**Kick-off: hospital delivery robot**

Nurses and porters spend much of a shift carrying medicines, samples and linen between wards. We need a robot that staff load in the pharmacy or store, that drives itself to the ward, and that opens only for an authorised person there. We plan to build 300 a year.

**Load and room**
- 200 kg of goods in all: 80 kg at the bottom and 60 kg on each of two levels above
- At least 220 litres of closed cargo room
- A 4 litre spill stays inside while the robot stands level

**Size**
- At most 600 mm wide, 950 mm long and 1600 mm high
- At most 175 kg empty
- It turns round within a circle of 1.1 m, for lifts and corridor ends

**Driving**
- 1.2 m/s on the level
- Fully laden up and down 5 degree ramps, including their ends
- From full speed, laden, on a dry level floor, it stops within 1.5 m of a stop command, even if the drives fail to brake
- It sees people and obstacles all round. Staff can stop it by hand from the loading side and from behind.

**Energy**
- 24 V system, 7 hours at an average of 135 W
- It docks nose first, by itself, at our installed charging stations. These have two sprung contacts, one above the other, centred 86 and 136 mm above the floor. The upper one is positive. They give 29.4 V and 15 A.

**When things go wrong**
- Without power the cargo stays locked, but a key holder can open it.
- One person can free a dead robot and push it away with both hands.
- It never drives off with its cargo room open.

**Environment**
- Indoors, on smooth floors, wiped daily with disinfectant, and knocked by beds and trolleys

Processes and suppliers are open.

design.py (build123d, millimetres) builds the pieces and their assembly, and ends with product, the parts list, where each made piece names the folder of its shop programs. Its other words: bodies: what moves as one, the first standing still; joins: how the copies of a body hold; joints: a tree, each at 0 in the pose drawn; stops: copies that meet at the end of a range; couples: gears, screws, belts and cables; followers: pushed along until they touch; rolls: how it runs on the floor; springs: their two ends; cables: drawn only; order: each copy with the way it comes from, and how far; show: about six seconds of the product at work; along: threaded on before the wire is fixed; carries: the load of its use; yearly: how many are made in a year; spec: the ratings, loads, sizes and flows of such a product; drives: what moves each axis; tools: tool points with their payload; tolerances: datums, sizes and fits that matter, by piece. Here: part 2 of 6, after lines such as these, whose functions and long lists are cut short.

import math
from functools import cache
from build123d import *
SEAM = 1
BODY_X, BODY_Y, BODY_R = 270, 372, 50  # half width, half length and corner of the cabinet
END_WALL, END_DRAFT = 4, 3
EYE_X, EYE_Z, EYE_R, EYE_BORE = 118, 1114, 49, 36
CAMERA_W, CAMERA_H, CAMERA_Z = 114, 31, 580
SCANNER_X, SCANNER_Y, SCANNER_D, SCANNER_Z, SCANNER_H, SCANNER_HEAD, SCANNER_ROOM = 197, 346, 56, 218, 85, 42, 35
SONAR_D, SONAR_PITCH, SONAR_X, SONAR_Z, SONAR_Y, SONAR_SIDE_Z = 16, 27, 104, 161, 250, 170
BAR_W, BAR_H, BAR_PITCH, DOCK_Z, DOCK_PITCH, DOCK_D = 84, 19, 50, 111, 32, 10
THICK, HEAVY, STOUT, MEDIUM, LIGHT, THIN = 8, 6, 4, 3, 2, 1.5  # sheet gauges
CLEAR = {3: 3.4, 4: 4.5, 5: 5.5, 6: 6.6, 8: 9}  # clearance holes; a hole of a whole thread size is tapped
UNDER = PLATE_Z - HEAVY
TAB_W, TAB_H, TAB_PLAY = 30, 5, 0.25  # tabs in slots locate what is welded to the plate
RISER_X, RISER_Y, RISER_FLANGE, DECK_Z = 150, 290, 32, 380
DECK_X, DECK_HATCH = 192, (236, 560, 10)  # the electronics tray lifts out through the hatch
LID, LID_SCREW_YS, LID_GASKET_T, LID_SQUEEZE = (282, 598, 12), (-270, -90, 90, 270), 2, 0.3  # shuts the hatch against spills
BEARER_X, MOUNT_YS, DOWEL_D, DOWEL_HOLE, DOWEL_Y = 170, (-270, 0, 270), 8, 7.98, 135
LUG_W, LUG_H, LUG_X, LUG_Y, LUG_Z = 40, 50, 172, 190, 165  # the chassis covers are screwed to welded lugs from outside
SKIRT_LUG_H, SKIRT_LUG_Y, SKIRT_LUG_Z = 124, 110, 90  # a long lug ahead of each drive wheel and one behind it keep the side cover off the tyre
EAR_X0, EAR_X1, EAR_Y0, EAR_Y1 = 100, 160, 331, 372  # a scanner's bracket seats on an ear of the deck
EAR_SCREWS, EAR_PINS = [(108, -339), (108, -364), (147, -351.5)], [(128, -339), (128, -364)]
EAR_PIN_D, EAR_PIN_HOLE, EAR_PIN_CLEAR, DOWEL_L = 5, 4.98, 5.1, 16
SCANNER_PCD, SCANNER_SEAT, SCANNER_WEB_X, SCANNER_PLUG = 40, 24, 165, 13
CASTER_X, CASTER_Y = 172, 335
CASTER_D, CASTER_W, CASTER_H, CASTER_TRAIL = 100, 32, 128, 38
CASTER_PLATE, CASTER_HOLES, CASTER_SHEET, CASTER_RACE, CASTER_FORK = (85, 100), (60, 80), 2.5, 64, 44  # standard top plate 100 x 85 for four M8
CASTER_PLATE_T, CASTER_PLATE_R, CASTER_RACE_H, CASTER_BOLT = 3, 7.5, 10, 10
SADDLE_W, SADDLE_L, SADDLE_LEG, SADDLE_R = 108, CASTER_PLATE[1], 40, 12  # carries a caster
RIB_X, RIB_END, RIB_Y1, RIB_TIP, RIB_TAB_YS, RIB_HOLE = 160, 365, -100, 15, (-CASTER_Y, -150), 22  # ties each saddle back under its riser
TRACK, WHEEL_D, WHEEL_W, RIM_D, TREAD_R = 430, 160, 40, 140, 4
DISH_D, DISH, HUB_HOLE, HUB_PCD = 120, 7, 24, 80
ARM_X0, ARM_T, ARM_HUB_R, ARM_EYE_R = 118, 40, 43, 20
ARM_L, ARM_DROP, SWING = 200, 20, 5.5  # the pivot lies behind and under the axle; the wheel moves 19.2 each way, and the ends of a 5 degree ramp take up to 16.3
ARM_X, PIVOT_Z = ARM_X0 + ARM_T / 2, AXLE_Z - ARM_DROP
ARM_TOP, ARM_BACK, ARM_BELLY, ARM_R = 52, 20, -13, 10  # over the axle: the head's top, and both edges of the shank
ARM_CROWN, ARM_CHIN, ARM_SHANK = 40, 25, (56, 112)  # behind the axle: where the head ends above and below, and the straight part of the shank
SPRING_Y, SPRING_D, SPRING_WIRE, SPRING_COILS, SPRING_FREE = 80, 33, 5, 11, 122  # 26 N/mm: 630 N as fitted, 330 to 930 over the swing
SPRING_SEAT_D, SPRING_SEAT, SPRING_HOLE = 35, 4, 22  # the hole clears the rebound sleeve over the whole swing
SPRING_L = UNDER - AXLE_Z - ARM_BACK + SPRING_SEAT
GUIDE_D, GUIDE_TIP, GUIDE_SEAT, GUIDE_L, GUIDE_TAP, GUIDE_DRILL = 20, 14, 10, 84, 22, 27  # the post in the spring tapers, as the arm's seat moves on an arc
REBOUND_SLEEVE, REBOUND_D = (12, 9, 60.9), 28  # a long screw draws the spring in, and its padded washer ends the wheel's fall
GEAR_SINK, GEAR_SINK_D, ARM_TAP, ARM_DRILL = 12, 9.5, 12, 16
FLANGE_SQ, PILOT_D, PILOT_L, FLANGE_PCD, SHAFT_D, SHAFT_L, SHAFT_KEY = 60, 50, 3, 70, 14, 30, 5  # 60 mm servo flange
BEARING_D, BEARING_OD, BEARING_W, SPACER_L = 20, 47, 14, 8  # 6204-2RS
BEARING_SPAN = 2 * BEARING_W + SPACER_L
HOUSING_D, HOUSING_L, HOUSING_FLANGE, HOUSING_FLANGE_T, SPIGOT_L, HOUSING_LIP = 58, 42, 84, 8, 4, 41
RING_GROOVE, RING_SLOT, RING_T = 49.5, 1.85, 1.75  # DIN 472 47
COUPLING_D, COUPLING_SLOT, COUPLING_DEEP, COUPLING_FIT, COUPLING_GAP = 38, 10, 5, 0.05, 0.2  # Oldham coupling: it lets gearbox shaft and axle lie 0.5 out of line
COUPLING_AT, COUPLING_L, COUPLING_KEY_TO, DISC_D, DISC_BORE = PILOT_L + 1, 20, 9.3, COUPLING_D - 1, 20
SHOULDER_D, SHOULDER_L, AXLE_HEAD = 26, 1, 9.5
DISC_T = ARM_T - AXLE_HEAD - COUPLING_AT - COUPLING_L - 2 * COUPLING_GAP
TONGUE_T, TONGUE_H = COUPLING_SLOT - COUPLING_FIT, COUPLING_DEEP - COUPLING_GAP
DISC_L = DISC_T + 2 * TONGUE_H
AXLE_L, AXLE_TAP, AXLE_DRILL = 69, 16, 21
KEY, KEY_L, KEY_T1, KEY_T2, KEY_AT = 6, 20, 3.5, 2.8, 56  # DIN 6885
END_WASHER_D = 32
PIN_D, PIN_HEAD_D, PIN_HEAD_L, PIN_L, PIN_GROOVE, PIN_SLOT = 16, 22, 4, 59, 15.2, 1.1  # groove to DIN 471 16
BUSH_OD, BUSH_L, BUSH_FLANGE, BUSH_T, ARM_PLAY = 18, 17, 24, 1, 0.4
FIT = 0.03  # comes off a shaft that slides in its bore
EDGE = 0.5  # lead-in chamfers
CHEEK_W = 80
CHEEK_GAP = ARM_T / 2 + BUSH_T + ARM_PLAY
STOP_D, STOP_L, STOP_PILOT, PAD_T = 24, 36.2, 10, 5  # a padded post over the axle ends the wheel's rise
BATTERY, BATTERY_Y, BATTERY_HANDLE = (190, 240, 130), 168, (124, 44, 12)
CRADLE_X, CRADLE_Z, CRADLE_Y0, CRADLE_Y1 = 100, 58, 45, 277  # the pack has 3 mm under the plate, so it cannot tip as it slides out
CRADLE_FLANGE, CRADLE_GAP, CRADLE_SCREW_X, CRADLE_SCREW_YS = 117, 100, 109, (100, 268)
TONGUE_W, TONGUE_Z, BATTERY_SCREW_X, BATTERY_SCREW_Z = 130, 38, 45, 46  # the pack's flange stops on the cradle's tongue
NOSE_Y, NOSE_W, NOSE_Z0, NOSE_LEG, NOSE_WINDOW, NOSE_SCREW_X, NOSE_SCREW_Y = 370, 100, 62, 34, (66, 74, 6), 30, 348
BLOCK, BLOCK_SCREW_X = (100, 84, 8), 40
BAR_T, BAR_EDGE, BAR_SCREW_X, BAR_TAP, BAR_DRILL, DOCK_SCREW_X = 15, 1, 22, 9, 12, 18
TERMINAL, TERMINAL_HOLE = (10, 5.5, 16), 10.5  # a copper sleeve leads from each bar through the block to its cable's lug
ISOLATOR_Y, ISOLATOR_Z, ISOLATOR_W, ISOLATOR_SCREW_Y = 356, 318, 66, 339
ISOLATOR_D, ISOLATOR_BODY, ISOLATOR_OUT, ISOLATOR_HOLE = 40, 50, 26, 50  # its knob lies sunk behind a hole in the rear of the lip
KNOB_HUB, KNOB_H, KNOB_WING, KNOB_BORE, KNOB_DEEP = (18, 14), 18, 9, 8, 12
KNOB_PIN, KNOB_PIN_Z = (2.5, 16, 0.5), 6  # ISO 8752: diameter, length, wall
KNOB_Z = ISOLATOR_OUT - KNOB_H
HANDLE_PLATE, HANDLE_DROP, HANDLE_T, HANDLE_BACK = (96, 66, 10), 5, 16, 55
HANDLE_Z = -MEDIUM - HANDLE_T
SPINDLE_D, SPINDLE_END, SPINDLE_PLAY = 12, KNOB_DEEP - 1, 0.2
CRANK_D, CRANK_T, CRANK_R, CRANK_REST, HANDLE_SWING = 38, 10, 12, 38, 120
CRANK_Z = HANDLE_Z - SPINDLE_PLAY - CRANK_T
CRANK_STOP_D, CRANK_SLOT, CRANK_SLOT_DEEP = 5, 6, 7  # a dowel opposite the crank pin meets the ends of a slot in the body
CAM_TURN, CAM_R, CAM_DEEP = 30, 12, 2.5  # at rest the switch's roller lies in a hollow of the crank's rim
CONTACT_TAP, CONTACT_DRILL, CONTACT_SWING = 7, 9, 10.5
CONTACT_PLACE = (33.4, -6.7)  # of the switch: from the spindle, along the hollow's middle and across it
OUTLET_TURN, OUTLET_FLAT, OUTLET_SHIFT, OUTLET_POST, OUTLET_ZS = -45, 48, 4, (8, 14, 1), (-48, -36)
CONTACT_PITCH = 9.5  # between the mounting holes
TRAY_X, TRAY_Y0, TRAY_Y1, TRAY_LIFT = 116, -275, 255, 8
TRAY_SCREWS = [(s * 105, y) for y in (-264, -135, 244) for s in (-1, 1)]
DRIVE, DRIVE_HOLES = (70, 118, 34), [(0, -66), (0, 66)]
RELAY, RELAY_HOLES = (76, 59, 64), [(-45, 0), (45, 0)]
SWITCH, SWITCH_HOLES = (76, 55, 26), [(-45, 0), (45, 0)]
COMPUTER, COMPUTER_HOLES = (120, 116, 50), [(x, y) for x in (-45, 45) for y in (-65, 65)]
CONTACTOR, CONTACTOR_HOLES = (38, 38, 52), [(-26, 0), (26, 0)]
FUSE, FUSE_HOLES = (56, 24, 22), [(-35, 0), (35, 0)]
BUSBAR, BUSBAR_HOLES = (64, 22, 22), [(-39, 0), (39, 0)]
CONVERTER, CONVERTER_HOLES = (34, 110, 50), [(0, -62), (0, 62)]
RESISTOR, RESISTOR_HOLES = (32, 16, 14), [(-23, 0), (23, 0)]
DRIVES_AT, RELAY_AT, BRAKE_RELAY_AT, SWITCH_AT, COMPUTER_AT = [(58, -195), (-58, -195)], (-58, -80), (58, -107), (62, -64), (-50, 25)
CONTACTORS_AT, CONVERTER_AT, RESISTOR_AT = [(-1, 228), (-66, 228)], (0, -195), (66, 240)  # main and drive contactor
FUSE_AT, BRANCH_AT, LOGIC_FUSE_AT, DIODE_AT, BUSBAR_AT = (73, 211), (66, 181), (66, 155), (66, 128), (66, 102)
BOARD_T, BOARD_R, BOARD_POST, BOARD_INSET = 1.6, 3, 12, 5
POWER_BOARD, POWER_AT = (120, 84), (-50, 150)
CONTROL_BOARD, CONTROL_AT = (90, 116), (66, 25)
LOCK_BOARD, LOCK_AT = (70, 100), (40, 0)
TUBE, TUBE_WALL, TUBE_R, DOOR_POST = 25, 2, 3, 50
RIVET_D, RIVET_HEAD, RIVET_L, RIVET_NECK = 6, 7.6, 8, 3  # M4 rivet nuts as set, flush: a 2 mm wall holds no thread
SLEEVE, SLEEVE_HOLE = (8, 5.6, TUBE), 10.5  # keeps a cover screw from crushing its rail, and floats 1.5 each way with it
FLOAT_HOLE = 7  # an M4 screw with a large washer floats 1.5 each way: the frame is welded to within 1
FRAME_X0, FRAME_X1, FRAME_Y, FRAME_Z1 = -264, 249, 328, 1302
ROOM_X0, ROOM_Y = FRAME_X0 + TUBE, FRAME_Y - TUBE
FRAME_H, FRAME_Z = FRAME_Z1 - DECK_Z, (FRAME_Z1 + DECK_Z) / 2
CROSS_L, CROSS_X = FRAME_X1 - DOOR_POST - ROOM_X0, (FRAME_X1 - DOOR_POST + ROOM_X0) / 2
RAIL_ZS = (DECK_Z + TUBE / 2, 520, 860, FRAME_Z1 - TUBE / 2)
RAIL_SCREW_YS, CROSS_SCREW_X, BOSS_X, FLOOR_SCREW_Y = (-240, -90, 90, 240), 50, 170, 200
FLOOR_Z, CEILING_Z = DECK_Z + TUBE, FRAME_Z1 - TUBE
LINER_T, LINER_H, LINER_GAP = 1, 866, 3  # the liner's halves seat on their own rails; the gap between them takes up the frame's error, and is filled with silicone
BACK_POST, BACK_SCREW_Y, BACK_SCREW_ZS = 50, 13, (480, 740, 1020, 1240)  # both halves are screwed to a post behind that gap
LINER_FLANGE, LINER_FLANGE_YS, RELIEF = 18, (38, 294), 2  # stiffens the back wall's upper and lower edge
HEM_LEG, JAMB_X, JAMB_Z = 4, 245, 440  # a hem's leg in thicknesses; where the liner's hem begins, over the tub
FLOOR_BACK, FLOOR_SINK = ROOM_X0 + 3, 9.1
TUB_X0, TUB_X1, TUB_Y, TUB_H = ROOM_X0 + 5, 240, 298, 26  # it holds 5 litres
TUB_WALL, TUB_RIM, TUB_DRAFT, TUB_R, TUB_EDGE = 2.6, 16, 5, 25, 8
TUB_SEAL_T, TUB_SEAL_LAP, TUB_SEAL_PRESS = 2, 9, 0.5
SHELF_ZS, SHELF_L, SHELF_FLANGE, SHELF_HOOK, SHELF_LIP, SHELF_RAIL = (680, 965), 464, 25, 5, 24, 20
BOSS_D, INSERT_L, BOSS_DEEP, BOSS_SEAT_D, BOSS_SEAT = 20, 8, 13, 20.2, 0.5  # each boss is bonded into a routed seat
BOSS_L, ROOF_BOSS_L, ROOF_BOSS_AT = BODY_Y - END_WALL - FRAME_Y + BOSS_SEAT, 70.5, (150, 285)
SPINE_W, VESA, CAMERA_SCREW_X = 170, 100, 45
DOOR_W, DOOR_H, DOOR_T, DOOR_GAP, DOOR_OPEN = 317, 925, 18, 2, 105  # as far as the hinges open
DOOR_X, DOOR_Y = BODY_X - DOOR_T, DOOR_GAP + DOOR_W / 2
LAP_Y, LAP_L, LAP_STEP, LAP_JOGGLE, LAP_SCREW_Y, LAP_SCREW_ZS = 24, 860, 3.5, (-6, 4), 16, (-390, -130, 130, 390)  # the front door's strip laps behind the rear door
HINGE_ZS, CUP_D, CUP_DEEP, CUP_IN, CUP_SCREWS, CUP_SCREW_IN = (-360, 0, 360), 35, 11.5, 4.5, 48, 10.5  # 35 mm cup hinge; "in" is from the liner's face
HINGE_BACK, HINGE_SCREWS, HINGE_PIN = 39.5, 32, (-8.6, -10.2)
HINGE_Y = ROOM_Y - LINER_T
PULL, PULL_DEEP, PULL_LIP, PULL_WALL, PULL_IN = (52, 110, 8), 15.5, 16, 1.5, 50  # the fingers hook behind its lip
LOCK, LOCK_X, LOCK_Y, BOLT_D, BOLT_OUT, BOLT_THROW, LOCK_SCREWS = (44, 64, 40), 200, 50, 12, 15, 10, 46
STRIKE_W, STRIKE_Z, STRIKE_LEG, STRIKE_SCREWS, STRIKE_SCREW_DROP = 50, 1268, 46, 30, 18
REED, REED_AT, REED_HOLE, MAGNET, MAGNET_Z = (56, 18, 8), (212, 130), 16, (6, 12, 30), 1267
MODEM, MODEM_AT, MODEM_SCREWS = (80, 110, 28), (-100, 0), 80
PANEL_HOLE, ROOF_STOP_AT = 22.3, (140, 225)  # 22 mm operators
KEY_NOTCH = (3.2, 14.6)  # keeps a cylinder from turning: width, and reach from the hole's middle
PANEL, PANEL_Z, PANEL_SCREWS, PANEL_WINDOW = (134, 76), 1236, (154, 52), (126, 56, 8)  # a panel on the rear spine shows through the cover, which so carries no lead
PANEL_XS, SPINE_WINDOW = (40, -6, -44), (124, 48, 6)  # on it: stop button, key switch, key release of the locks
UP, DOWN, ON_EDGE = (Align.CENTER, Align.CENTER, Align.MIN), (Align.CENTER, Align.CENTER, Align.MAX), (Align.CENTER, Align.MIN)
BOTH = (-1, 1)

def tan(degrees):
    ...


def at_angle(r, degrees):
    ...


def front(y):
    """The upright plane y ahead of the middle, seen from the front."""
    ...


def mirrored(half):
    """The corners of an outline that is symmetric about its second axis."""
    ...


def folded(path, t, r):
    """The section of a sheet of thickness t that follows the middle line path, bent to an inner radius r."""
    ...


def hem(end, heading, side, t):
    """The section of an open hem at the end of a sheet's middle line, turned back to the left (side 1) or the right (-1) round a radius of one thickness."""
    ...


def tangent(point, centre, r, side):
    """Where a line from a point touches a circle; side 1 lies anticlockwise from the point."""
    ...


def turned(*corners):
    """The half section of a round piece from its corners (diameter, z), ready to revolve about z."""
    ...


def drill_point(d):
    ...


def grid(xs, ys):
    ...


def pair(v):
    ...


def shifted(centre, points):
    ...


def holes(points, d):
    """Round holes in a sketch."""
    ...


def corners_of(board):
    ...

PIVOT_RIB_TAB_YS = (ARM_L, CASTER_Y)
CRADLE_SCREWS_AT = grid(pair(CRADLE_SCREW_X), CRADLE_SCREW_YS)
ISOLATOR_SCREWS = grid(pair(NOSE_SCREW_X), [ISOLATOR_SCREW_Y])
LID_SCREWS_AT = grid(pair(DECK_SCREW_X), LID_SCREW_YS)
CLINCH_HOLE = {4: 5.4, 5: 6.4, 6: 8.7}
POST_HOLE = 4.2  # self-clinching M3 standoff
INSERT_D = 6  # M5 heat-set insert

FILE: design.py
def lid_outline():
    with BuildSketch() as outline:
        RectangleRounded(*LID)
        add(holes(LID_SCREWS_AT, CLEAR[4]), mode=Mode.SUBTRACT)
    return outline.sketch


@cache
def make_bay_lid():
    with BuildPart() as lid:
        extrude(lid_outline(), amount=LIGHT)
    return lid.part


@cache
def make_lid_gasket():
    with BuildPart() as gasket:
        with BuildSketch():
            add(lid_outline())
            RectangleRounded(*DECK_HATCH, mode=Mode.SUBTRACT)
        extrude(amount=-LID_GASKET_T)
    return gasket.part


@cache
def make_pivot_cheek():
    """Hangs under the chassis plate; the pin's axis is z."""
    top = UNDER - PIVOT_Z
    with BuildPart() as cheek:
        with BuildSketch():
            Polygon(*mirrored([tangent((CHEEK_W / 2, top), (0, 0), ARM_EYE_R, -1), (CHEEK_W / 2, top), (TAB_W / 2, top), (TAB_W / 2, top + TAB_H)]), align=None)
            Circle(ARM_EYE_R)
            Circle(PIN_D / 2, mode=Mode.SUBTRACT)  # reamed in line after welding
        extrude(amount=HEAVY / 2, both=True)
    return cheek.part


@cache
def make_caster_saddle():
    """A seat for the caster's plate, with a leg bent up from each side between two reliefs."""
    x, low, high, bend = (SADDLE_W - THICK) / 2, THICK / 2, UNDER - CASTER_H, SADDLE_R + THICK
    with BuildPart() as saddle:
        with BuildSketch():
            RectangleRounded(*CASTER_PLATE, CASTER_PLATE_R)
            with GridLocations(SADDLE_W, 0, 2, 1):
                Rectangle(2 * bend, SADDLE_LEG + 2 * THICK, mode=Mode.SUBTRACT)
            with GridLocations(SADDLE_W - 2 * bend, SADDLE_LEG + THICK, 2, 2):
                Circle(THICK / 2, mode=Mode.SUBTRACT)
        extrude(amount=THICK)
        extrude(Plane.XZ * folded([(-x, high), (-x, low), (x, low), (x, high)], THICK, SADDLE_R), amount=SADDLE_LEG / 2, both=True)
        with Locations((-x, 0, high), (x, 0, high)):
            Box(THICK, TAB_W, TAB_H, align=UP)
        with GridLocations(*CASTER_HOLES, 2, 2):
            Hole(8 / 2)
    return saddle.part


@cache
def make_caster_rib():
    """Stands in a saddle and runs back under the plate; it is drawn along the robot, with the floor at y = 0."""
    seat = CASTER_H + THICK
    with BuildPart() as rib:
        with BuildSketch():
            Polygon((-RIB_END, seat), (SADDLE_L / 2 - CASTER_Y, seat), (RIB_Y1, UNDER - RIB_TIP), (RIB_Y1, UNDER), (-RIB_END, UNDER), align=None)
            with Locations(*grid(RIB_TAB_YS, [UNDER])):
                Rectangle(TAB_W, 2 * TAB_H)
            with Locations((-SONAR_Y, SONAR_SIDE_Z)):  # for a sensor's leads
                Circle(RIB_HOLE / 2, mode=Mode.SUBTRACT)
        extrude(amount=HEAVY / 2, both=True)
    return rib.part


@cache
def make_pivot_rib():
    """The outer cheek of a pivot, which runs on into the rear saddle; it is drawn like the caster rib."""
    seat, eye, head = CASTER_H + THICK, (ARM_L, PIVOT_Z), (ARM_L - CHEEK_W / 2, UNDER)
    knee = (CASTER_Y - SADDLE_L / 2 - ARM_EYE_R, seat)
    with BuildPart() as rib:
        with BuildSketch():
            Polygon(tangent(head, eye, ARM_EYE_R, 1), tangent(knee, eye, ARM_EYE_R, -1), knee, (RIB_END, seat), (RIB_END, UNDER), head, align=None)
            with Locations(*grid(PIVOT_RIB_TAB_YS, [UNDER])):
                Rectangle(TAB_W, 2 * TAB_H)
            with Locations(eye):
                Circle(ARM_EYE_R)
                Circle(PIN_D / 2, mode=Mode.SUBTRACT)  # reamed in line after welding
            with Locations((SONAR_Y, SONAR_SIDE_Z)):  # for a sensor's leads
                Circle(RIB_HOLE / 2, mode=Mode.SUBTRACT)
        extrude(amount=HEAVY / 2, both=True)
    return rib.part


PILOT_END = [(STOP_PILOT - 2 * EDGE, TAB_H), (STOP_PILOT, TAB_H - EDGE), (STOP_PILOT, 0)]  # a post's pilot, which is plug welded from above


@cache
def make_stop_post():
    with BuildPart() as post:
        revolve(turned((0, TAB_H), *PILOT_END, (STOP_D, 0), (STOP_D, -STOP_L), (0, -STOP_L)), Axis.Z)
    return post.part


PITCH = {2: 0.4, 3: 0.5, 4: 0.7, 5: 0.8, 6: 1, 8: 1.25}
TAP_DRILL = {2: 1.6, 3: 2.5, 4: 3.3, 5: 4.2, 6: 5, 8: 6.8}


def tapped(d, mouth, thread, deep, way):
    """The corners of a blind tapped hole on the axis, from its mouth to the drill's point."""
    core = TAP_DRILL[d]
    return [(d, mouth), (d, mouth + way * thread), (core, mouth + way * thread), (core, mouth + way * deep), (0, mouth + way * (deep + drill_point(core)))]


def tapped_hole(d, thread, deep, way):
    with BuildPart() as hole:
        revolve(turned((0, 0), *tapped(d, 0, thread, deep, way)), Axis.Z)
    return hole.part


@cache
def make_spring_post():
    with BuildPart() as post:
        revolve(turned((0, TAB_H), *PILOT_END, (GUIDE_D, 0), (GUIDE_D, -GUIDE_SEAT), (GUIDE_TIP, -GUIDE_L), *tapped(8, -GUIDE_L, GUIDE_TAP, GUIDE_DRILL, 1)), Axis.Z)
    return post.part


def hanging_lug(height, screw_z):
    """Hangs from the plate's underside, y = 0, with its tab in a notch of the edge; a cover lies on z = 0."""
    with BuildPart() as lug:
        with BuildSketch() as outline:
            Polygon(*mirrored([(LUG_W / 2, -height), (LUG_W / 2, 0), (TAB_W / 2, 0), (TAB_W / 2, TAB_H)]), align=None)
            fillet(outline.vertices().group_by(Axis.Y)[0], 6)
            with Locations((0, screw_z - UNDER)):
                Circle(4 / 2, mode=Mode.SUBTRACT)
        extrude(amount=-HEAVY)
    return lug.part


@cache
def make_cover_lug():
    return hanging_lug(LUG_H, LUG_Z)


@cache
def make_skirt_lug():
    return hanging_lug(SKIRT_LUG_H, SKIRT_LUG_Z)


BATTERY_BACK, BATTERY_SCREWS_AT = BATTERY_Y + BATTERY[1] / 2, grid(pair(BATTERY_SCREW_X), [BATTERY_SCREW_Z - CRADLE_Z])


@cache
def make_battery_cradle():
    """Its underside is z = 0. The flanges leave a gap for the pivot cheeks."""
    x, low, high, back = CRADLE_X - MEDIUM / 2, MEDIUM / 2, UNDER - CRADLE_Z - MEDIUM / 2, BATTERY_BACK - MEDIUM / 2
    with BuildPart() as cradle:
        extrude(front(-CRADLE_Y1) * folded([(-CRADLE_FLANGE, high), (-x, high), (-x, low), (x, low), (x, high), (CRADLE_FLANGE, high)], MEDIUM, MEDIUM), amount=CRADLE_Y1 - CRADLE_Y0, dir=(0, -1, 0))
        with Locations((0, ARM_L, high)):
            Box(3 * CRADLE_X, CRADLE_GAP, 8 * MEDIUM, mode=Mode.SUBTRACT)
        extrude(Plane.YZ * folded([(BATTERY_Y, low), (back, low), (back, TONGUE_Z - CRADLE_Z)], MEDIUM, MEDIUM), amount=TONGUE_W / 2, both=True)
        with Locations(*CRADLE_SCREWS_AT):
            Hole(CLEAR[6] / 2)
        extrude(front(-BATTERY_BACK) * holes(BATTERY_SCREWS_AT, CLINCH_HOLE[5]), amount=MEDIUM, mode=Mode.SUBTRACT)
        with BuildSketch():
            with Locations((0, BATTERY_Y)):
                RectangleRounded(100, 170, 15)
        extrude(amount=MEDIUM, mode=Mode.SUBTRACT)
    return cradle.part


@cache
def make_nose_bracket():
    """Carries the charging block; its face is y = 0, its foot z = 0."""
    middle, drop = MEDIUM / 2, DOCK_Z - UNDER
    with BuildPart() as bracket:
        extrude(Plane.YZ * folded([(middle, NOSE_Z0 - UNDER), (middle, -middle), (NOSE_LEG, -middle)], MEDIUM, MEDIUM), amount=NOSE_W / 2, both=True)
        with Locations(*grid(pair(NOSE_SCREW_X), [NOSE_Y - NOSE_SCREW_Y])):
            Hole(CLEAR[6] / 2)
        with BuildSketch(Plane.XZ):
            with Locations((0, drop)):
                RectangleRounded(*NOSE_WINDOW)
                with GridLocations(2 * BLOCK_SCREW_X, 0, 2, 1):
                    Circle(CLEAR[5] / 2)
        extrude(amount=-MEDIUM, mode=Mode.SUBTRACT)
    return bracket.part


@cache
def make_isolator_bracket():
    """Its foot lies on the deck, z = 0, and its face is y = 0."""
    middle, drop, reach = MEDIUM / 2, ISOLATOR_Z - DECK_Z, ISOLATOR_Y - FRAME_Y - 2
    with BuildPart() as bracket:
        extrude(Plane.YZ * folded([(-reach, middle), (-middle, middle), (-middle, drop - ISOLATOR_W / 2)], MEDIUM, MEDIUM), amount=NOSE_W / 2, both=True)
        with Locations(*shifted((0, -ISOLATOR_Y), ISOLATOR_SCREWS)):
            Hole(CLEAR[5] / 2)
        with BuildSketch(Plane.XZ):
            with Locations((0, drop)):
                Circle(ISOLATOR_BODY / 2 + SEAM)
                with GridLocations(2 * BLOCK_SCREW_X, 0, 2, 1):
                    Circle(CLEAR[5] / 2)
        extrude(amount=MEDIUM, mode=Mode.SUBTRACT)
    return bracket.part


OUTLET_AT = Rot(0, 0, OUTLET_TURN) * Pos(OUTLET_FLAT, OUTLET_SHIFT)
OUTLETS = [OUTLET_AT * Pos(Z=z) * Rot(0, 90, 0) for z in OUTLET_ZS]
CONTACT_SEAT = Rot(0, 0, CAM_TURN) * Pos(*CONTACT_PLACE, HANDLE_Z) * Rot(0, 0, 90)
CONTACT_FIXINGS = [CONTACT_SEAT * Pos(X=x) for x in pair(CONTACT_PITCH / 2)]
CRANK_PIN_AT, CAM_AT = at_angle(CRANK_R, CRANK_REST), at_angle(CRANK_D / 2 + CAM_R - CAM_DEEP, CAM_TURN)
HANDLE_SCREWS_AT = grid(pair(BLOCK_SCREW_X), [0])


def handle_outline():
    with BuildSketch() as outline:
        with Locations((0, -HANDLE_DROP)):
            RectangleRounded(*HANDLE_PLATE)
    return outline.sketch


def outlet_post():
    with BuildSketch() as outline:
        with Locations(OUTLET_AT):
            RectangleRounded(*OUTLET_POST, align=(Align.MAX, Align.CENTER))
    return outline.sketch


def crank_track():
    """The middle line of the slot for the crank's stop."""
    spare = math.degrees((CRANK_SLOT - CRANK_STOP_D) / 2 / CRANK_R)
    with BuildLine() as track:
        CenterArc((0, 0), CRANK_R, CRANK_REST + 180 + spare, HANDLE_SWING - 2 * spare)
    return track.edge()


@cache
def make_handle_body():
    """Lies behind its bracket, with a boss through it. A post on its back takes both wires' adjusters."""
    with BuildPart() as body:
        extrude(Pos(Z=HANDLE_Z) * handle_outline(), amount=HANDLE_T)
        extrude(Pos(Z=HANDLE_Z) * outlet_post(), amount=-HANDLE_BACK - HANDLE_Z)
        with Locations((0, 0, -MEDIUM)):
            Cylinder(ISOLATOR_BODY / 2, MEDIUM + KNOB_Z - SPINDLE_PLAY, align=UP)
        Hole(SPINDLE_D / 2)
        chamfer(body.edges(Select.LAST).filter_by(GeomType.CIRCLE), EDGE)
        with BuildSketch(Plane.XY.offset(HANDLE_Z)):
            SlotArc(crank_track(), CRANK_SLOT)
        extrude(amount=CRANK_SLOT_DEEP, mode=Mode.SUBTRACT)
        with Locations(*HANDLE_SCREWS_AT):
            Hole(5 / 2)
        with Locations(*OUTLETS):
            Hole(6 / 2, OUTLET_POST[0])
        with Locations(*CONTACT_FIXINGS):
            add(tapped_hole(2, CONTACT_TAP, CONTACT_DRILL, 1), mode=Mode.SUBTRACT)
    return body.part


def crank_profile():
    """Its corners (diameter, z), from the knob's end to the disc's rim."""
    end, journal, top, face = KNOB_BORE - FIT, SPINDLE_D - FIT, KNOB_Z + SPINDLE_END, CRANK_Z + CRANK_T
    return [(end - 2 * EDGE, top), (end, top - EDGE), (end, KNOB_Z), (journal - 2 * EDGE, KNOB_Z), (journal, KNOB_Z - EDGE), (journal, face), (CRANK_D, face)]


@cache
def make_handle_crank():
    """Spindle and disc in one; the spindle runs greased."""
    with BuildPart() as crank:
        revolve(turned((0, KNOB_Z + SPINDLE_END), *crank_profile(), (CRANK_D, CRANK_Z), (0, CRANK_Z)), Axis.Z)
        for place, d in ((CRANK_PIN_AT, 5), (-CRANK_PIN_AT, CRANK_STOP_D), (CAM_AT, 2 * CAM_R)):
            with Locations(place):
                Hole(d / 2)
        with Locations(Pos(Z=KNOB_Z + KNOB_PIN_Z) * Rot(0, 90, 0)):
            Hole(KNOB_PIN[0] / 2)
    return crank.part


BAR_SCREWS_AT, TERMINALS_AT = grid(pair(BAR_SCREW_X), pair(BAR_PITCH / 2)), grid([0], pair(BAR_PITCH / 2))


@cache
def make_charging_block():
    with BuildPart() as block:
        with BuildSketch():
            RectangleRounded(*BLOCK[:2], 6)
            Circle(6, mode=Mode.SUBTRACT)  # for the docking sensor's lead
            add(holes(BAR_SCREWS_AT, CLEAR[5]), mode=Mode.SUBTRACT)
            add(holes(TERMINALS_AT, TERMINAL_HOLE), mode=Mode.SUBTRACT)
            add(holes(grid(pair(DOCK_SCREW_X), [0]), CLEAR[4]), mode=Mode.SUBTRACT)
            add(holes(grid(pair(BLOCK_SCREW_X), [0]), INSERT_D), mode=Mode.SUBTRACT)
        extrude(amount=BLOCK[2])
    return block.part


def bar_outline():
    with BuildSketch() as outline:
        SlotOverall(BAR_W, BAR_H)
    return outline.sketch


@cache
def make_charging_bar():
    with BuildPart() as bar:
        extrude(bar_outline(), amount=BAR_T)
        chamfer(bar.edges().group_by(Axis.Z)[-1], BAR_EDGE)
        with GridLocations(BAR_SCREW_X, 0, 3, 1):
            add(tapped_hole(5, BAR_TAP, BAR_DRILL, 1), mode=Mode.SUBTRACT)
    return bar.part


@cache
def make_terminal_sleeve():
    return ring(*TERMINAL)


SCANNER_SCREWS_AT = [tuple(at_angle(SCANNER_PCD / 2, a))[:2] for a in (0, 120, 240)]
SHIM = (10, 5, 0.5)  # outside, bore, thickness


@cache
def make_scanner_bracket():
    """The scanner hangs under z = 0, on the axis. Two dowels set its heading, and the shims under its three screws its level."""
    web, low, high = SCANNER_WEB_X - SCANNER_X, STOUT / 2, DECK_Z + SHIM[2] + STOUT / 2 - SCANNER_Z - SCANNER_H
    left, outer, inner, local = EAR_X0 - SCANNER_X, SCANNER_Y - EAR_Y1, SCANNER_Y - EAR_Y0, (-SCANNER_X, SCANNER_Y)
    with BuildPart() as bracket:
        extrude(Plane.XZ * folded([(left, high), (web, high), (web, low), (SCANNER_D / 2, low)], STOUT, STOUT), amount=SCANNER_D, both=True)
        with BuildSketch() as plan:
            Polygon((left, outer), (SCANNER_D / 2, outer), (SCANNER_D / 2, SCANNER_SEAT), (-SCANNER_PCD / 2 + 4, SCANNER_SEAT), (web + 2 * STOUT, inner), (left, inner), align=None)
            fillet([v for v in plan.vertices() if v.X > 0], SCANNER_PCD / 2)
            fillet([v for v in plan.vertices() if v.X < left + 1], 4)
            Circle(SCANNER_PLUG / 2 + 1.5, mode=Mode.SUBTRACT)
            for points, d in ((SCANNER_SCREWS_AT, CLEAR[4]), (shifted(local, EAR_SCREWS), CLEAR[5]), (shifted(local, EAR_PINS), EAR_PIN_CLEAR)):
                add(holes(points, d), mode=Mode.SUBTRACT)
        extrude(amount=2 * high, mode=Mode.INTERSECT)
    return bracket.part


UNIT_SCREWS_AT = [p for centres, pattern in ((DRIVES_AT, DRIVE_HOLES), ([RELAY_AT, BRAKE_RELAY_AT], RELAY_HOLES), ([SWITCH_AT], SWITCH_HOLES), ([COMPUTER_AT], COMPUTER_HOLES), (CONTACTORS_AT, CONTACTOR_HOLES),
                                             ([FUSE_AT, BRANCH_AT, LOGIC_FUSE_AT, DIODE_AT], FUSE_HOLES), ([BUSBAR_AT], BUSBAR_HOLES), ([CONVERTER_AT], CONVERTER_HOLES), ([RESISTOR_AT], RESISTOR_HOLES))
                  for centre in centres for p in shifted(centre, pattern)]
TRAY_POSTS_AT = shifted(POWER_AT, corners_of(POWER_BOARD)) + shifted(CONTROL_AT, corners_of(CONTROL_BOARD))


@cache
def make_electronics_tray():
    with BuildPart() as tray:
        with BuildSketch():
            with Locations((0, TRAY_Y0)):
                RectangleRounded(2 * TRAY_X, TRAY_Y1 - TRAY_Y0, 8, align=ON_EDGE)
            add(holes(TRAY_SCREWS, CLEAR[4]), mode=Mode.SUBTRACT)
            add(holes(UNIT_SCREWS_AT, CLINCH_HOLE[4]), mode=Mode.SUBTRACT)
            add(holes(TRAY_POSTS_AT, POST_HOLE), mode=Mode.SUBTRACT)
        extrude(amount=-MEDIUM)
    return tray.part


def bare_board(size):
    with BuildPart() as board:
        with BuildSketch():
            RectangleRounded(*size, BOARD_R)
            add(holes(corners_of(size), 3.2), mode=Mode.SUBTRACT)
        extrude(amount=BOARD_T)
    return board.part


@cache
def make_power_board():
    return bare_board(POWER_BOARD)


@cache
def make_controller_board():
    return bare_board(CONTROL_BOARD)


@cache
def make_lock_board():
    return bare_board(LOCK_BOARD)


GEAR_SCREWS_AT = [tuple(at_angle(FLANGE_PCD / 2, a))[:2] for a in (45, 135, 225, 315)]
HOUSING_SCREWS_AT = [tuple(at_angle(FLANGE_PCD / 2, a))[:2] for a in (0, 90, 180, 270)]
HUB_HOLES_AT = [tuple(at_angle(HUB_PCD / 2, a))[:2] for a in range(30, 360, 60)]


ARM_EYE = (ARM_L, -ARM_DROP)
ARM_BORES = [((0, 0), PILOT_D), (ARM_EYE, BUSH_OD)]
SPRING_SEAT_AT = (SPRING_Y, ARM_BACK, ARM_T / 2)


def arm_outline():
    nose, belly, back = -ARM_HUB_R, grid(ARM_SHANK, [ARM_BELLY]), grid(ARM_SHANK[::-1], [ARM_BACK])
    with BuildSketch() as outline:
        Polygon((nose, nose), (ARM_CHIN, nose), *belly, tangent(belly[1], ARM_EYE, ARM_EYE_R, 1), tangent(back[0], ARM_EYE, ARM_EYE_R, -1), *back, (ARM_CROWN, ARM_TOP), (nose, ARM_TOP), align=None)
        fillet([v for v in outline.vertices() if v.X <= ARM_SHANK[1] + 1 and v.X + v.Y > 2 * nose + 1], ARM_R)
        fillet(outline.vertices().sort_by_distance((nose, nose, 0))[0], ARM_HUB_R)
        with Locations(ARM_EYE):
            Circle(ARM_EYE_R)
    return outline.sketch


@cache
def make_swing_arm():
    """Gearbox and bearing housing seat in one bore. Its two faces are alike, so it serves both sides."""
    with BuildPart() as arm:
        extrude(arm_outline(), amount=ARM_T)
        for centre, d in ARM_BORES:
            with Locations(centre):
                Hole(d / 2)
        chamfer([e for e in arm.edges().filter_by(GeomType.CIRCLE) if round(2 * e.radius) in (PILOT_D, BUSH_OD) and e.is_closed], EDGE)
        for face in (Pos(Z=ARM_T), Rot(180, 0, 0)):
            with Locations(*[face * Pos(x, y) for x, y in GEAR_SCREWS_AT]):
                CounterBoreHole(CLEAR[5] / 2, GEAR_SINK_D / 2, GEAR_SINK)
            with Locations(*[face * Pos(x, y) for x, y in HOUSING_SCREWS_AT]):
                add(tapped_hole(6, ARM_TAP, ARM_DRILL, -1), mode=Mode.SUBTRACT)
        with Locations(Location(SPRING_SEAT_AT, (-90, 0, 0))):
            Cylinder(SPRING_SEAT_D / 2, SPRING_SEAT, align=DOWN, mode=Mode.SUBTRACT)
            Hole(SPRING_HOLE / 2, ARM_BACK - ARM_BELLY)
    return arm.part


@cache
def make_bearing_housing():
    spigot, groove = PILOT_D - FIT, BEARING_SPAN + RING_SLOT - RING_T
    with BuildPart() as housing:
        revolve(turned((HOUSING_LIP, -SPIGOT_L), (spigot - 2 * EDGE, -SPIGOT_L), (spigot, EDGE - SPIGOT_L), (spigot, 0), (HOUSING_FLANGE, 0), (HOUSING_FLANGE, HOUSING_FLANGE_T), (HOUSING_D, HOUSING_FLANGE_T),
                       (HOUSING_D, HOUSING_L - EDGE), (HOUSING_D - 2 * EDGE, HOUSING_L), (BEARING_OD + 2 * EDGE, HOUSING_L), (BEARING_OD, HOUSING_L - EDGE), (BEARING_OD, groove + RING_SLOT),
                       (RING_GROOVE, groove + RING_SLOT), (RING_GROOVE, groove), (BEARING_OD, groove), (BEARING_OD, 0), (HOUSING_LIP, 0)), Axis.Z)
        with Locations(*HOUSING_SCREWS_AT):
            Hole(CLEAR[6] / 2)
    return housing.part


JOURNAL_D = BEARING_D + 0.01  # the middle of k6: the inner rings are pressed on
WHEEL_SEAT = BEARING_SPAN + 2  # beyond here the axle is eased for the wheel to slide on


def axle_keyway():
    with BuildSketch(Plane.YZ.offset(BEARING_D / 2 - KEY_T1)) as outline:
        with Locations((0, KEY_AT)):
            SlotOverall(KEY_L, KEY, rotation=90)
    return outline.sketch


@cache
def make_axle():
    """Its shoulder is z = 0; the slotted head behind it is one half of the coupling."""
    seat = BEARING_D - FIT
    with BuildPart() as axle:
        revolve(turned((0, -AXLE_HEAD), (COUPLING_D, -AXLE_HEAD), (COUPLING_D, -SHOULDER_L), (SHOULDER_D, -SHOULDER_L), (SHOULDER_D, 0),
                       (JOURNAL_D, 0), (JOURNAL_D, WHEEL_SEAT), (seat, WHEEL_SEAT), (seat, AXLE_L - EDGE), (seat - 2 * EDGE, AXLE_L), *tapped(8, AXLE_L, AXLE_TAP, AXLE_DRILL, -1)), Axis.Z)
        with Locations((0, 0, -AXLE_HEAD)):
            Box(2 * COUPLING_D, COUPLING_SLOT, COUPLING_DEEP, align=UP, mode=Mode.SUBTRACT)
        extrude(axle_keyway(), amount=KEY, mode=Mode.SUBTRACT)
    return axle.part

@cache
def make_coupling_hub():
    """Keyed to the gearbox shaft; the keyway runs right through."""
    with BuildPart() as hub:
        revolve(turned((SHAFT_D + 2 * EDGE, 0), (COUPLING_D, 0), (COUPLING_D, COUPLING_L), (SHAFT_D, COUPLING_L), (SHAFT_D, EDGE)), Axis.Z)
        Box(COUPLING_KEY_TO, SHAFT_KEY, COUPLING_L, align=(Align.MIN, Align.CENTER, Align.MIN), mode=Mode.SUBTRACT)
        with Locations((0, 0, COUPLING_L)):
            Box(COUPLING_SLOT, 2 * COUPLING_D, COUPLING_DEEP, align=DOWN, mode=Mode.SUBTRACT)
    return hub.part


@cache
def make_coupling_disc():
    """Its two tongues stand at right angles and slide, greased, in the slots of hub and axle."""
    with BuildPart() as disc:
        Box(TONGUE_T, COUPLING_D, TONGUE_H, align=UP)
        with Locations((0, 0, TONGUE_H)):
            Box(COUPLING_D, COUPLING_D, DISC_T, align=UP)
        with Locations((0, 0, DISC_L)):
            Box(COUPLING_D, TONGUE_T, TONGUE_H, align=DOWN)
        add(ring(DISC_D, DISC_BORE, DISC_L), mode=Mode.INTERSECT)
    return disc.part


def ring(outer, bore, length):
    with BuildPart() as sleeve:
        with BuildSketch():
            Circle(outer / 2)
            Circle(bore / 2, mode=Mode.SUBTRACT)
        extrude(amount=length)
    return sleeve.part


INNER_SPACER, OUTER_SPACER = (SHOULDER_D, BEARING_D + 0.2, SPACER_L), (BEARING_OD - 0.2, HOUSING_LIP, SPACER_L - 0.1)


@cache
def make_inner_spacer():
    return ring(*INNER_SPACER)


@cache
def make_outer_spacer():
    return ring(*OUTER_SPACER)


@cache
def make_wheel_washer():
    return ring(END_WASHER_D, CLEAR[8], MEDIUM)


@cache
def make_stop_pad():
    with BuildPart() as pad:
        Cylinder(STOP_D / 2, PAD_T, align=UP)
    return pad.part


@cache
def make_suspension_spring():
    return ring(SPRING_D, SPRING_D - 2 * SPRING_WIRE, SPRING_L)


@cache
def make_rebound_sleeve():
    return ring(*REBOUND_SLEEVE)


@cache
def make_rebound_pad():
    return ring(REBOUND_D, REBOUND_SLEEVE[0] + 1, PAD_T)


@cache
def make_rebound_washer():
    return ring(REBOUND_D, CLEAR[8], MEDIUM)


@cache
def make_wheel_hub():
    near = [(BEARING_D, DISH + EDGE), (BEARING_D + 2 * EDGE, DISH), (DISH_D - DISH, DISH), (DISH_D, 0), (RIM_D, 0)]
    with BuildPart() as hub:
        revolve(turned(*near, *((d, WHEEL_W - z) for d, z in reversed(near))), Axis.Z)
        Box(BEARING_D / 2 + KEY_T2, KEY, WHEEL_W, align=(Align.MIN, Align.CENTER, Align.MIN), mode=Mode.SUBTRACT)
        with Locations(*HUB_HOLES_AT):
            Hole(HUB_HOLE / 2)
    return hub.part


@cache
def make_tyre():
    with BuildPart() as tyre:
        add(ring(WHEEL_D, RIM_D, WHEEL_W))
        fillet([e for e in tyre.edges().filter_by(GeomType.CIRCLE) if e.radius > RIM_D / 2 + 1], TREAD_R)
    return tyre.part


PIN_GRIP = 2 * (CHEEK_GAP + HEAVY) + ARM_PLAY


@cache
def make_pivot_pin():
    d = PIN_D - FIT
    with BuildPart() as pin:
        revolve(turned((0, -PIN_HEAD_L), (PIN_HEAD_D - 2 * EDGE, -PIN_HEAD_L), (PIN_HEAD_D, EDGE - PIN_HEAD_L), (PIN_HEAD_D, 0), (d, 0), (d, PIN_GRIP), (PIN_GROOVE, PIN_GRIP), (PIN_GROOVE, PIN_GRIP + PIN_SLOT),
                       (d, PIN_GRIP + PIN_SLOT), (d, PIN_L - 1), (d - 2, PIN_L), (0, PIN_L)), Axis.Z)
    return pin.part


# ================================================================ cabinet
def tube(length, width=TUBE):
    """Box section along z, about its middle."""
    with BuildPart() as cut:
        with BuildSketch():
            RectangleRounded(width, TUBE, TUBE_R)
            RectangleRounded(width - 2 * TUBE_WALL, TUBE - 2 * TUBE_WALL, TUBE_R - TUBE_WALL, mode=Mode.SUBTRACT)
        extrude(amount=length / 2, both=True)
    return cut.part


def rivet_holes(points, *walls):
    """Countersunk holes (x, z) through a tube's -y wall (-1), its +y wall (1), or both."""
    sink = (RIVET_HEAD - RIVET_D) / 2
    with BuildPart() as hole:
        revolve(turned((0, 0), (RIVET_HEAD, 0), (RIVET_D, -sink), (RIVET_D, -TUBE_WALL), (0, -TUBE_WALL)), Axis.Z)
    return [Pos(x, s * TUBE / 2, z) * Rot(-90 * s, 0, 0) * hole.part for s in walls for x, z in points]


HINGE_SCREW_ZS = [z + k for z in HINGE_ZS for k in pair(HINGE_SCREWS / 2)]


@cache
def make_corner_post():
    return tube(FRAME_H)


@cache
def make_door_post():
    with BuildPart() as post:
        add(tube(FRAME_H, DOOR_POST))
        add(rivet_holes(grid([DOOR_X - HINGE_BACK - FRAME_X1 + DOOR_POST / 2], HINGE_SCREW_ZS), -1), mode=Mode.SUBTRACT)
    return post.part


BACK_SCREWS_AT = grid(pair(BACK_SCREW_Y), BACK_SCREW_ZS)


@cache
def make_back_post():
    """Stands between the long rails; the liner lies on its -y wall."""
    with BuildPart() as post:
        add(tube(CEILING_Z - FLOOR_Z, BACK_POST))
        add(rivet_holes(shifted((0, -FRAME_Z), BACK_SCREWS_AT), -1), mode=Mode.SUBTRACT)
    return post.part


@cache
def make_long_rail():
    with BuildPart() as rail:
        add(tube(2 * ROOM_Y))
        add(rivet_holes(grid([0], RAIL_SCREW_YS), *BOTH), mode=Mode.SUBTRACT)
    return rail.part


@cache
def make_cross_rail():
    with BuildPart() as rail:
        add(tube(CROSS_L))
        add(rivet_holes(grid([0], pair(CROSS_SCREW_X)), *BOTH), mode=Mode.SUBTRACT)
        extrude(Plane.XZ * holes(grid([0], pair(BOSS_X)), SLEEVE_HOLE), amount=TUBE, both=True, mode=Mode.SUBTRACT)
    return rail.part


@cache
def make_floor_bearer():
    """Its -y wall lies on the deck; the bolts go in through the other. One jig drills both bearers in the welded frame, so that dowels and floor screws meet their holes to 0.1."""
    with BuildPart() as bearer:
        add(tube(2 * ROOM_Y))
        for zs, d, way in ((MOUNT_YS, CLEAR[8], 1), ([DOWEL_Y], DOWEL_D + 0.5, 1), (MOUNT_YS, 15, -1)):
            extrude(Plane.XZ * holes(grid([0], zs), d), amount=way * TUBE, mode=Mode.SUBTRACT)
        add(rivet_holes(grid([0], pair(FLOOR_SCREW_Y)), 1), mode=Mode.SUBTRACT)
    return bearer.part


@cache
def make_crush_sleeve():
    return ring(*SLEEVE)


LINER_SCREWS_AT = grid([CROSS_X + x for x in pair(CROSS_SCREW_X)], RAIL_ZS[1:3])
BOSSES_AT = grid([CROSS_X + x for x in pair(BOSS_X)], RAIL_ZS[1:])
FLOOR_SCREWS_AT = grid(pair(BEARER_X), pair(FLOOR_SCREW_Y))
CEILING_SCREWS_AT = grid((FRAME_X0 + TUBE / 2, FRAME_X1 - TUBE / 2), RAIL_SCREW_YS)
ROOF_BOSSES_AT = grid(*(pair(v) for v in ROOF_BOSS_AT))
LOCKS_AT = grid([LOCK_X], pair(LOCK_Y))
LOCK_SCREWS_AT = [p for lock in LOCKS_AT for p in shifted(lock, grid([0], pair(LOCK_SCREWS / 2)))]
REEDS_AT = grid([REED_AT[0]], pair(REED_AT[1]))
MODEM_SCREWS_AT = shifted(MODEM_AT, grid([0], pair(MODEM_SCREWS / 2)))
LOCK_POSTS_AT = shifted(LOCK_AT, corners_of(LOCK_BOARD))


LARGE_WASHER = {4: (12, 4.3, 1.6), 5: (15, 5.3, 1)}  # outside, bore, thickness


@cache
def make_liner():
    """The front end of the cargo room and half of its back, standing on z = 0."""
    x, y, (near, far), edge = ROOM_X0 + LINER_T / 2, LINER_T / 2 - ROOM_Y, LINER_FLANGE_YS, LINER_T / 2
    with BuildPart() as liner:
        extrude(folded([(x, -LINER_GAP / 2), (x, y), (JAMB_X, y)], LINER_T, 2 * LINER_T), amount=LINER_H)
        extrude(Pos(Z=LINER_H) * hem((JAMB_X, y), 0, 1, LINER_T), amount=FLOOR_Z + LINER_H - JAMB_Z, dir=(0, 0, -1))
        with Locations(*[(x, -(near + far) / 2, z) for z in (0, LINER_H)]):
            Box(2 * LINER_T, far - near + 2 * RELIEF, 8 * LINER_T, mode=Mode.SUBTRACT)
        flanges = folded([(ROOM_X0 - LINER_FLANGE, edge), (x, edge), (x, LINER_H - edge), (ROOM_X0 - LINER_FLANGE, LINER_H - edge)], LINER_T, 2 * LINER_T)
        extrude(front(near) * flanges, amount=far - near, dir=(0, -1, 0))
        extrude(Plane.YZ * holes(grid([-BACK_SCREW_Y], [z - FLOOR_Z for z in BACK_SCREW_ZS]), FLOAT_HOLE), amount=ROOM_X0, mode=Mode.SUBTRACT)
        for points, d in ((LINER_SCREWS_AT + grid([DOOR_X - HINGE_BACK], [FRAME_Z + z for z in HINGE_SCREW_ZS]), FLOAT_HOLE), ([p for p in BOSSES_AT if p[1] < CEILING_Z], LARGE_WASHER[5][0] + 3)):
            extrude(Plane.XZ * holes(shifted((0, -FLOOR_Z), points), d), amount=FRAME_Y, mode=Mode.SUBTRACT)
    return liner.part


@cache
def make_rear_liner():
    with BuildPart() as liner:
        add(make_liner())
        mirror(about=Plane.XZ, mode=Mode.REPLACE)
    return liner.part


@cache
def make_cargo_floor():
    with BuildPart() as floor:
        with BuildSketch():
            with Locations((FRAME_X1, 0)):
                RectangleRounded(FRAME_X1 - FLOOR_BACK, 2 * (HINGE_Y - 2 * SEAM), 3, align=(Align.MAX, Align.CENTER))
        extrude(amount=MEDIUM)
        with Locations(*[(x, y, MEDIUM) for x, y in FLOOR_SCREWS_AT]):
            CounterSinkHole(CLEAR[5] / 2, FLOOR_SINK / 2, counter_sink_angle=90)
    return floor.part


TUB_X, TUB_W = (TUB_X0 + TUB_X1) / 2, TUB_X1 - TUB_X0


@cache
def tub_body(inset=0.0):
    """The tub as a solid under a slab that is its rim, or what lies inset inside it."""
    rim = TUB_H - TUB_WALL + inset
    with BuildPart() as body:
        for z in (inset, rim):
            back = TUB_RIM + inset + (TUB_H - z) * tan(TUB_DRAFT)
            with BuildSketch(Plane.XY.offset(z)):
                RectangleRounded(TUB_W - 2 * back, 2 * (TUB_Y - back), TUB_R + TUB_RIM - back)
        loft(ruled=True)
        fillet(body.edges().group_by(Axis.Z)[0], TUB_EDGE - inset)
        with Locations((0, 0, rim)):
            Box(TUB_W + 40, 2 * TUB_Y + 40, 20, align=UP)
        fillet(body.faces().filter_by(Axis.Z).sort_by(Axis.Z)[1].inner_wires()[0].edges(), TUB_WALL + inset)
    return body.part


def tub_outline(inset=0.0):
    with BuildSketch() as outline:
        RectangleRounded(TUB_W - 2 * inset, 2 * (TUB_Y - inset), 4)
    return outline.sketch


@cache
def make_floor_tub():
    """Lies on the cargo floor, catches spills, and slides out to be washed."""
    with BuildPart() as tub:
        add(tub_body())
        add(tub_body(TUB_WALL), mode=Mode.SUBTRACT)
        extrude(tub_outline(), amount=TUB_H, mode=Mode.INTERSECT)
    return tub.part


@cache
def make_tub_seal():
    """Bonded on the tub's rim; it wipes the liner on three sides and the doors on the fourth, so that what runs down them ends in the tub. A cut-out clears the front door's lap strip."""
    door = DOOR_X - TUB_X
    near = door - THIN - 0.5
    far, inner, side = near - LAP_STEP, near - LAP_STEP - 3 * THIN, LAP_Y + 2.5  # the strip shifts 2 sideways as its door is hung
    with BuildPart() as seal:
        with BuildSketch():
            with Locations((door + TUB_SEAL_PRESS, 0)):
                RectangleRounded(DOOR_X - ROOM_X0 - LINER_T + 2 * TUB_SEAL_PRESS, 2 * (HINGE_Y + TUB_SEAL_PRESS), 2 * LINER_T + TUB_SEAL_PRESS, align=(Align.MAX, Align.CENTER))
            Polygon((door + 2, -LAP_Y - SEAM), (near, -LAP_Y - SEAM), (near, LAP_JOGGLE[0] - SEAM), (far, LAP_JOGGLE[1] - SEAM), (far, LAP_Y - 10), (inner, LAP_Y - 10), (inner, side), (door + 2, side),
                    align=None, mode=Mode.SUBTRACT)
            add(tub_outline(TUB_SEAL_LAP), mode=Mode.SUBTRACT)
        extrude(amount=TUB_SEAL_T)
    return seal.part


@cache
def make_ceiling():
    with BuildPart() as ceiling:
        with BuildSketch():
            with Locations((FRAME_X1, 0)):
                RectangleRounded(FRAME_X1 - FRAME_X0, 2 * (ROOM_Y - SEAM), 3, align=(Align.MAX, Align.CENTER))
            with Locations((ROOM_X0 + 2 * SEAM, 0)):  # clears the back post and its welds
                RectangleRounded(2 * TUBE, BACK_POST + 12, 3, align=(Align.MAX, Align.CENTER), mode=Mode.SUBTRACT)
            for points, d in ((CEILING_SCREWS_AT, CLEAR[5]), (LOCK_SCREWS_AT + MODEM_SCREWS_AT, CLEAR[4]), (ROOF_BOSSES_AT, CLEAR[6]), (LOCKS_AT, BOLT_D + 2), (REEDS_AT, REED_HOLE), (LOCK_POSTS_AT, POST_HOLE)):
                add(holes(points, d), mode=Mode.SUBTRACT)
        extrude(amount=-THIN)
    return ceiling.part


def pan_corner(t):
    """How far a pan's rims end short of its corners."""
    return 2 * t + 0.5


def pan(width, height, face, rim, t=THIN, x_rims=None):
    """A folded pan with its sheet at z = face and its rims ending at z = rim. x_rims gives the -x and the +x rim ends of their own; None is a plain edge."""
    middle, (left, right) = face + math.copysign(t / 2, rim - face), x_rims or (rim, rim)
    x, y, corner = (width - t) / 2, (height - t) / 2, pan_corner(t)
    with BuildPart() as tray:
        across = [(-x, left), (-x, middle), *([(width / 2, middle)] if right is None else [(x, middle), (x, right)])]
        extrude(Plane.XZ * folded(across, t, t), amount=height / 2 - corner, both=True)
        extrude(Plane.YZ * folded([(-y, rim), (-y, middle), (y, middle), (y, rim)], t, t), amount=width / 2 - corner, both=True)
    return tray.part


@cache
def make_shelf():
    """Stands on the rails with two rims. The back rim hooks over the rails' ends; the front one stands up, hemmed outward, and keeps the load off the doors."""
    width, rim = 2 * (HINGE_Y - 2 * LIGHT - 2 * SEAM), SHELF_FLANGE + SHELF_LIP - 2 * LIGHT
    with BuildPart() as shelf:
        add(pan(SHELF_L, width, SHELF_FLANGE, 0, LIGHT, (-SHELF_HOOK, rim)))
        extrude(Plane.XZ * hem(((SHELF_L - LIGHT) / 2, rim), 90, -1, LIGHT), amount=width / 2 - pan_corner(LIGHT), both=True)
    return shelf.part


@cache
def make_shelf_rail():
    middle = LIGHT / 2
    with BuildPart() as rail:
        extrude(Plane.YZ * folded([(middle, -SHELF_RAIL), (middle, -middle), (SHELF_RAIL, -middle)], LIGHT, LIGHT), amount=SHELF_L / 2 - LIGHT - SEAM, both=True)
    return rail.part


SPINE_SCREWS_AT = grid([CROSS_X + x for x in pair(CROSS_SCREW_X)], RAIL_ZS[1:])
VESA_AT = shifted((0, EYE_Z), grid(pair(VESA / 2), pair(VESA / 2)))  # VESA 100
CAMERA_SCREWS_AT = grid(pair(CAMERA_SCREW_X), [CAMERA_Z])
PANEL_SCREWS_AT, PANEL_DEEP = grid(*(pair(v / 2) for v in PANEL_SCREWS)), BODY_Y - END_WALL - SEAM - FRAME_Y - MEDIUM


@cache
def make_spine():
    """Carries a depth camera, and the display or the loudspeaker and the operator panel, across the rails at one end."""
    with BuildPart() as spine:
        with BuildSketch():
            with Locations((0, RAIL_ZS[1] - TUBE / 2)):
                RectangleRounded(SPINE_W, RAIL_ZS[3] - RAIL_ZS[1] + TUBE, 8, align=ON_EDGE)
            with Locations((0, (CAMERA_Z + RAIL_ZS[2]) / 2)):
                RectangleRounded(110, 180, 15, mode=Mode.SUBTRACT)
            with Locations((0, PANEL_Z)):
                RectangleRounded(*SPINE_WINDOW, mode=Mode.SUBTRACT)
            add(holes(shifted((0, PANEL_Z), PANEL_SCREWS_AT), CLINCH_HOLE[4]), mode=Mode.SUBTRACT)
            add(holes(SPINE_SCREWS_AT, FLOAT_HOLE), mode=Mode.SUBTRACT)
            add(holes(VESA_AT + CAMERA_SCREWS_AT, CLEAR[4]), mode=Mode.SUBTRACT)
        extrude(amount=MEDIUM / 2, both=True)
    return spine.part


@cache
def make_operator_panel():
    """A hat whose face is z = 0 and whose feet lie on the rear spine."""
    x, face, foot = (PANEL[0] - LIGHT) / 2, -LIGHT / 2, LIGHT / 2 - PANEL_DEEP
    with BuildPart() as panel:
        extrude(Plane.XZ * folded(mirrored([(SPINE_W / 2, foot), (x, foot), (x, face)]), LIGHT, LIGHT), amount=PANEL[1] / 2, both=True)
        with BuildSketch():
            add(holes(grid(PANEL_XS, [0]), PANEL_HOLE))
            with Locations(*grid(PANEL_XS[1:], [0])):
                SlotOverall(2 * KEY_NOTCH[1], KEY_NOTCH[0], rotation=90)
            add(holes(PANEL_SCREWS_AT, CLEAR[4]))
        extrude(amount=-PANEL_DEEP, mode=Mode.SUBTRACT)
    return panel.part


def boss(length):
    with BuildPart() as post:
        revolve(turned((INSERT_D, 0), (BOSS_D, 0), (BOSS_D, length), (0, length), (0, BOSS_DEEP + drill_point(INSERT_D)), (INSERT_D, BOSS_DEEP)), Axis.Z)
    return post.part


@cache
def make_cover_boss():
    return boss(BOSS_L)


@cache
def make_roof_boss():
    return boss(ROOF_BOSS_L)


# A door's frame has x toward the hinge, y up (down in the front door) and z outward.
@cache
def make_door_skin():
    with BuildPart() as skin:
        add(pan(DOOR_W, DOOR_H, DOOR_T, 0))
        with BuildSketch(Plane.XY.offset(DOOR_T)):
            with Locations((PULL_IN - DOOR_W / 2, 0)):
                RectangleRounded(PULL[0] + SEAM, PULL[1] + SEAM, PULL[2])
        extrude(amount=-THIN, mode=Mode.SUBTRACT)
    return skin.part


CUPS_AT = grid([HINGE_Y - CUP_IN - DOOR_Y], HINGE_ZS)
CUP_SCREWS_AT = [p for z in HINGE_ZS for p in grid([HINGE_Y - CUP_SCREW_IN - DOOR_Y], [z + k for k in pair(CUP_SCREWS / 2)])]


def strike_screws(up):
    return grid([LOCK_Y - DOOR_Y + x for x in pair(STRIKE_SCREWS / 2)], [up * (STRIKE_Z - STRIKE_SCREW_DROP - FRAME_Z)])


LAP_SCREWS_AT = grid([LAP_SCREW_Y - DOOR_Y], LAP_SCREW_ZS)
DOOR_NUTS_AT = [CUP_SCREWS_AT + strike_screws(-1) + LAP_SCREWS_AT, CUP_SCREWS_AT + strike_screws(1)]  # front and rear door
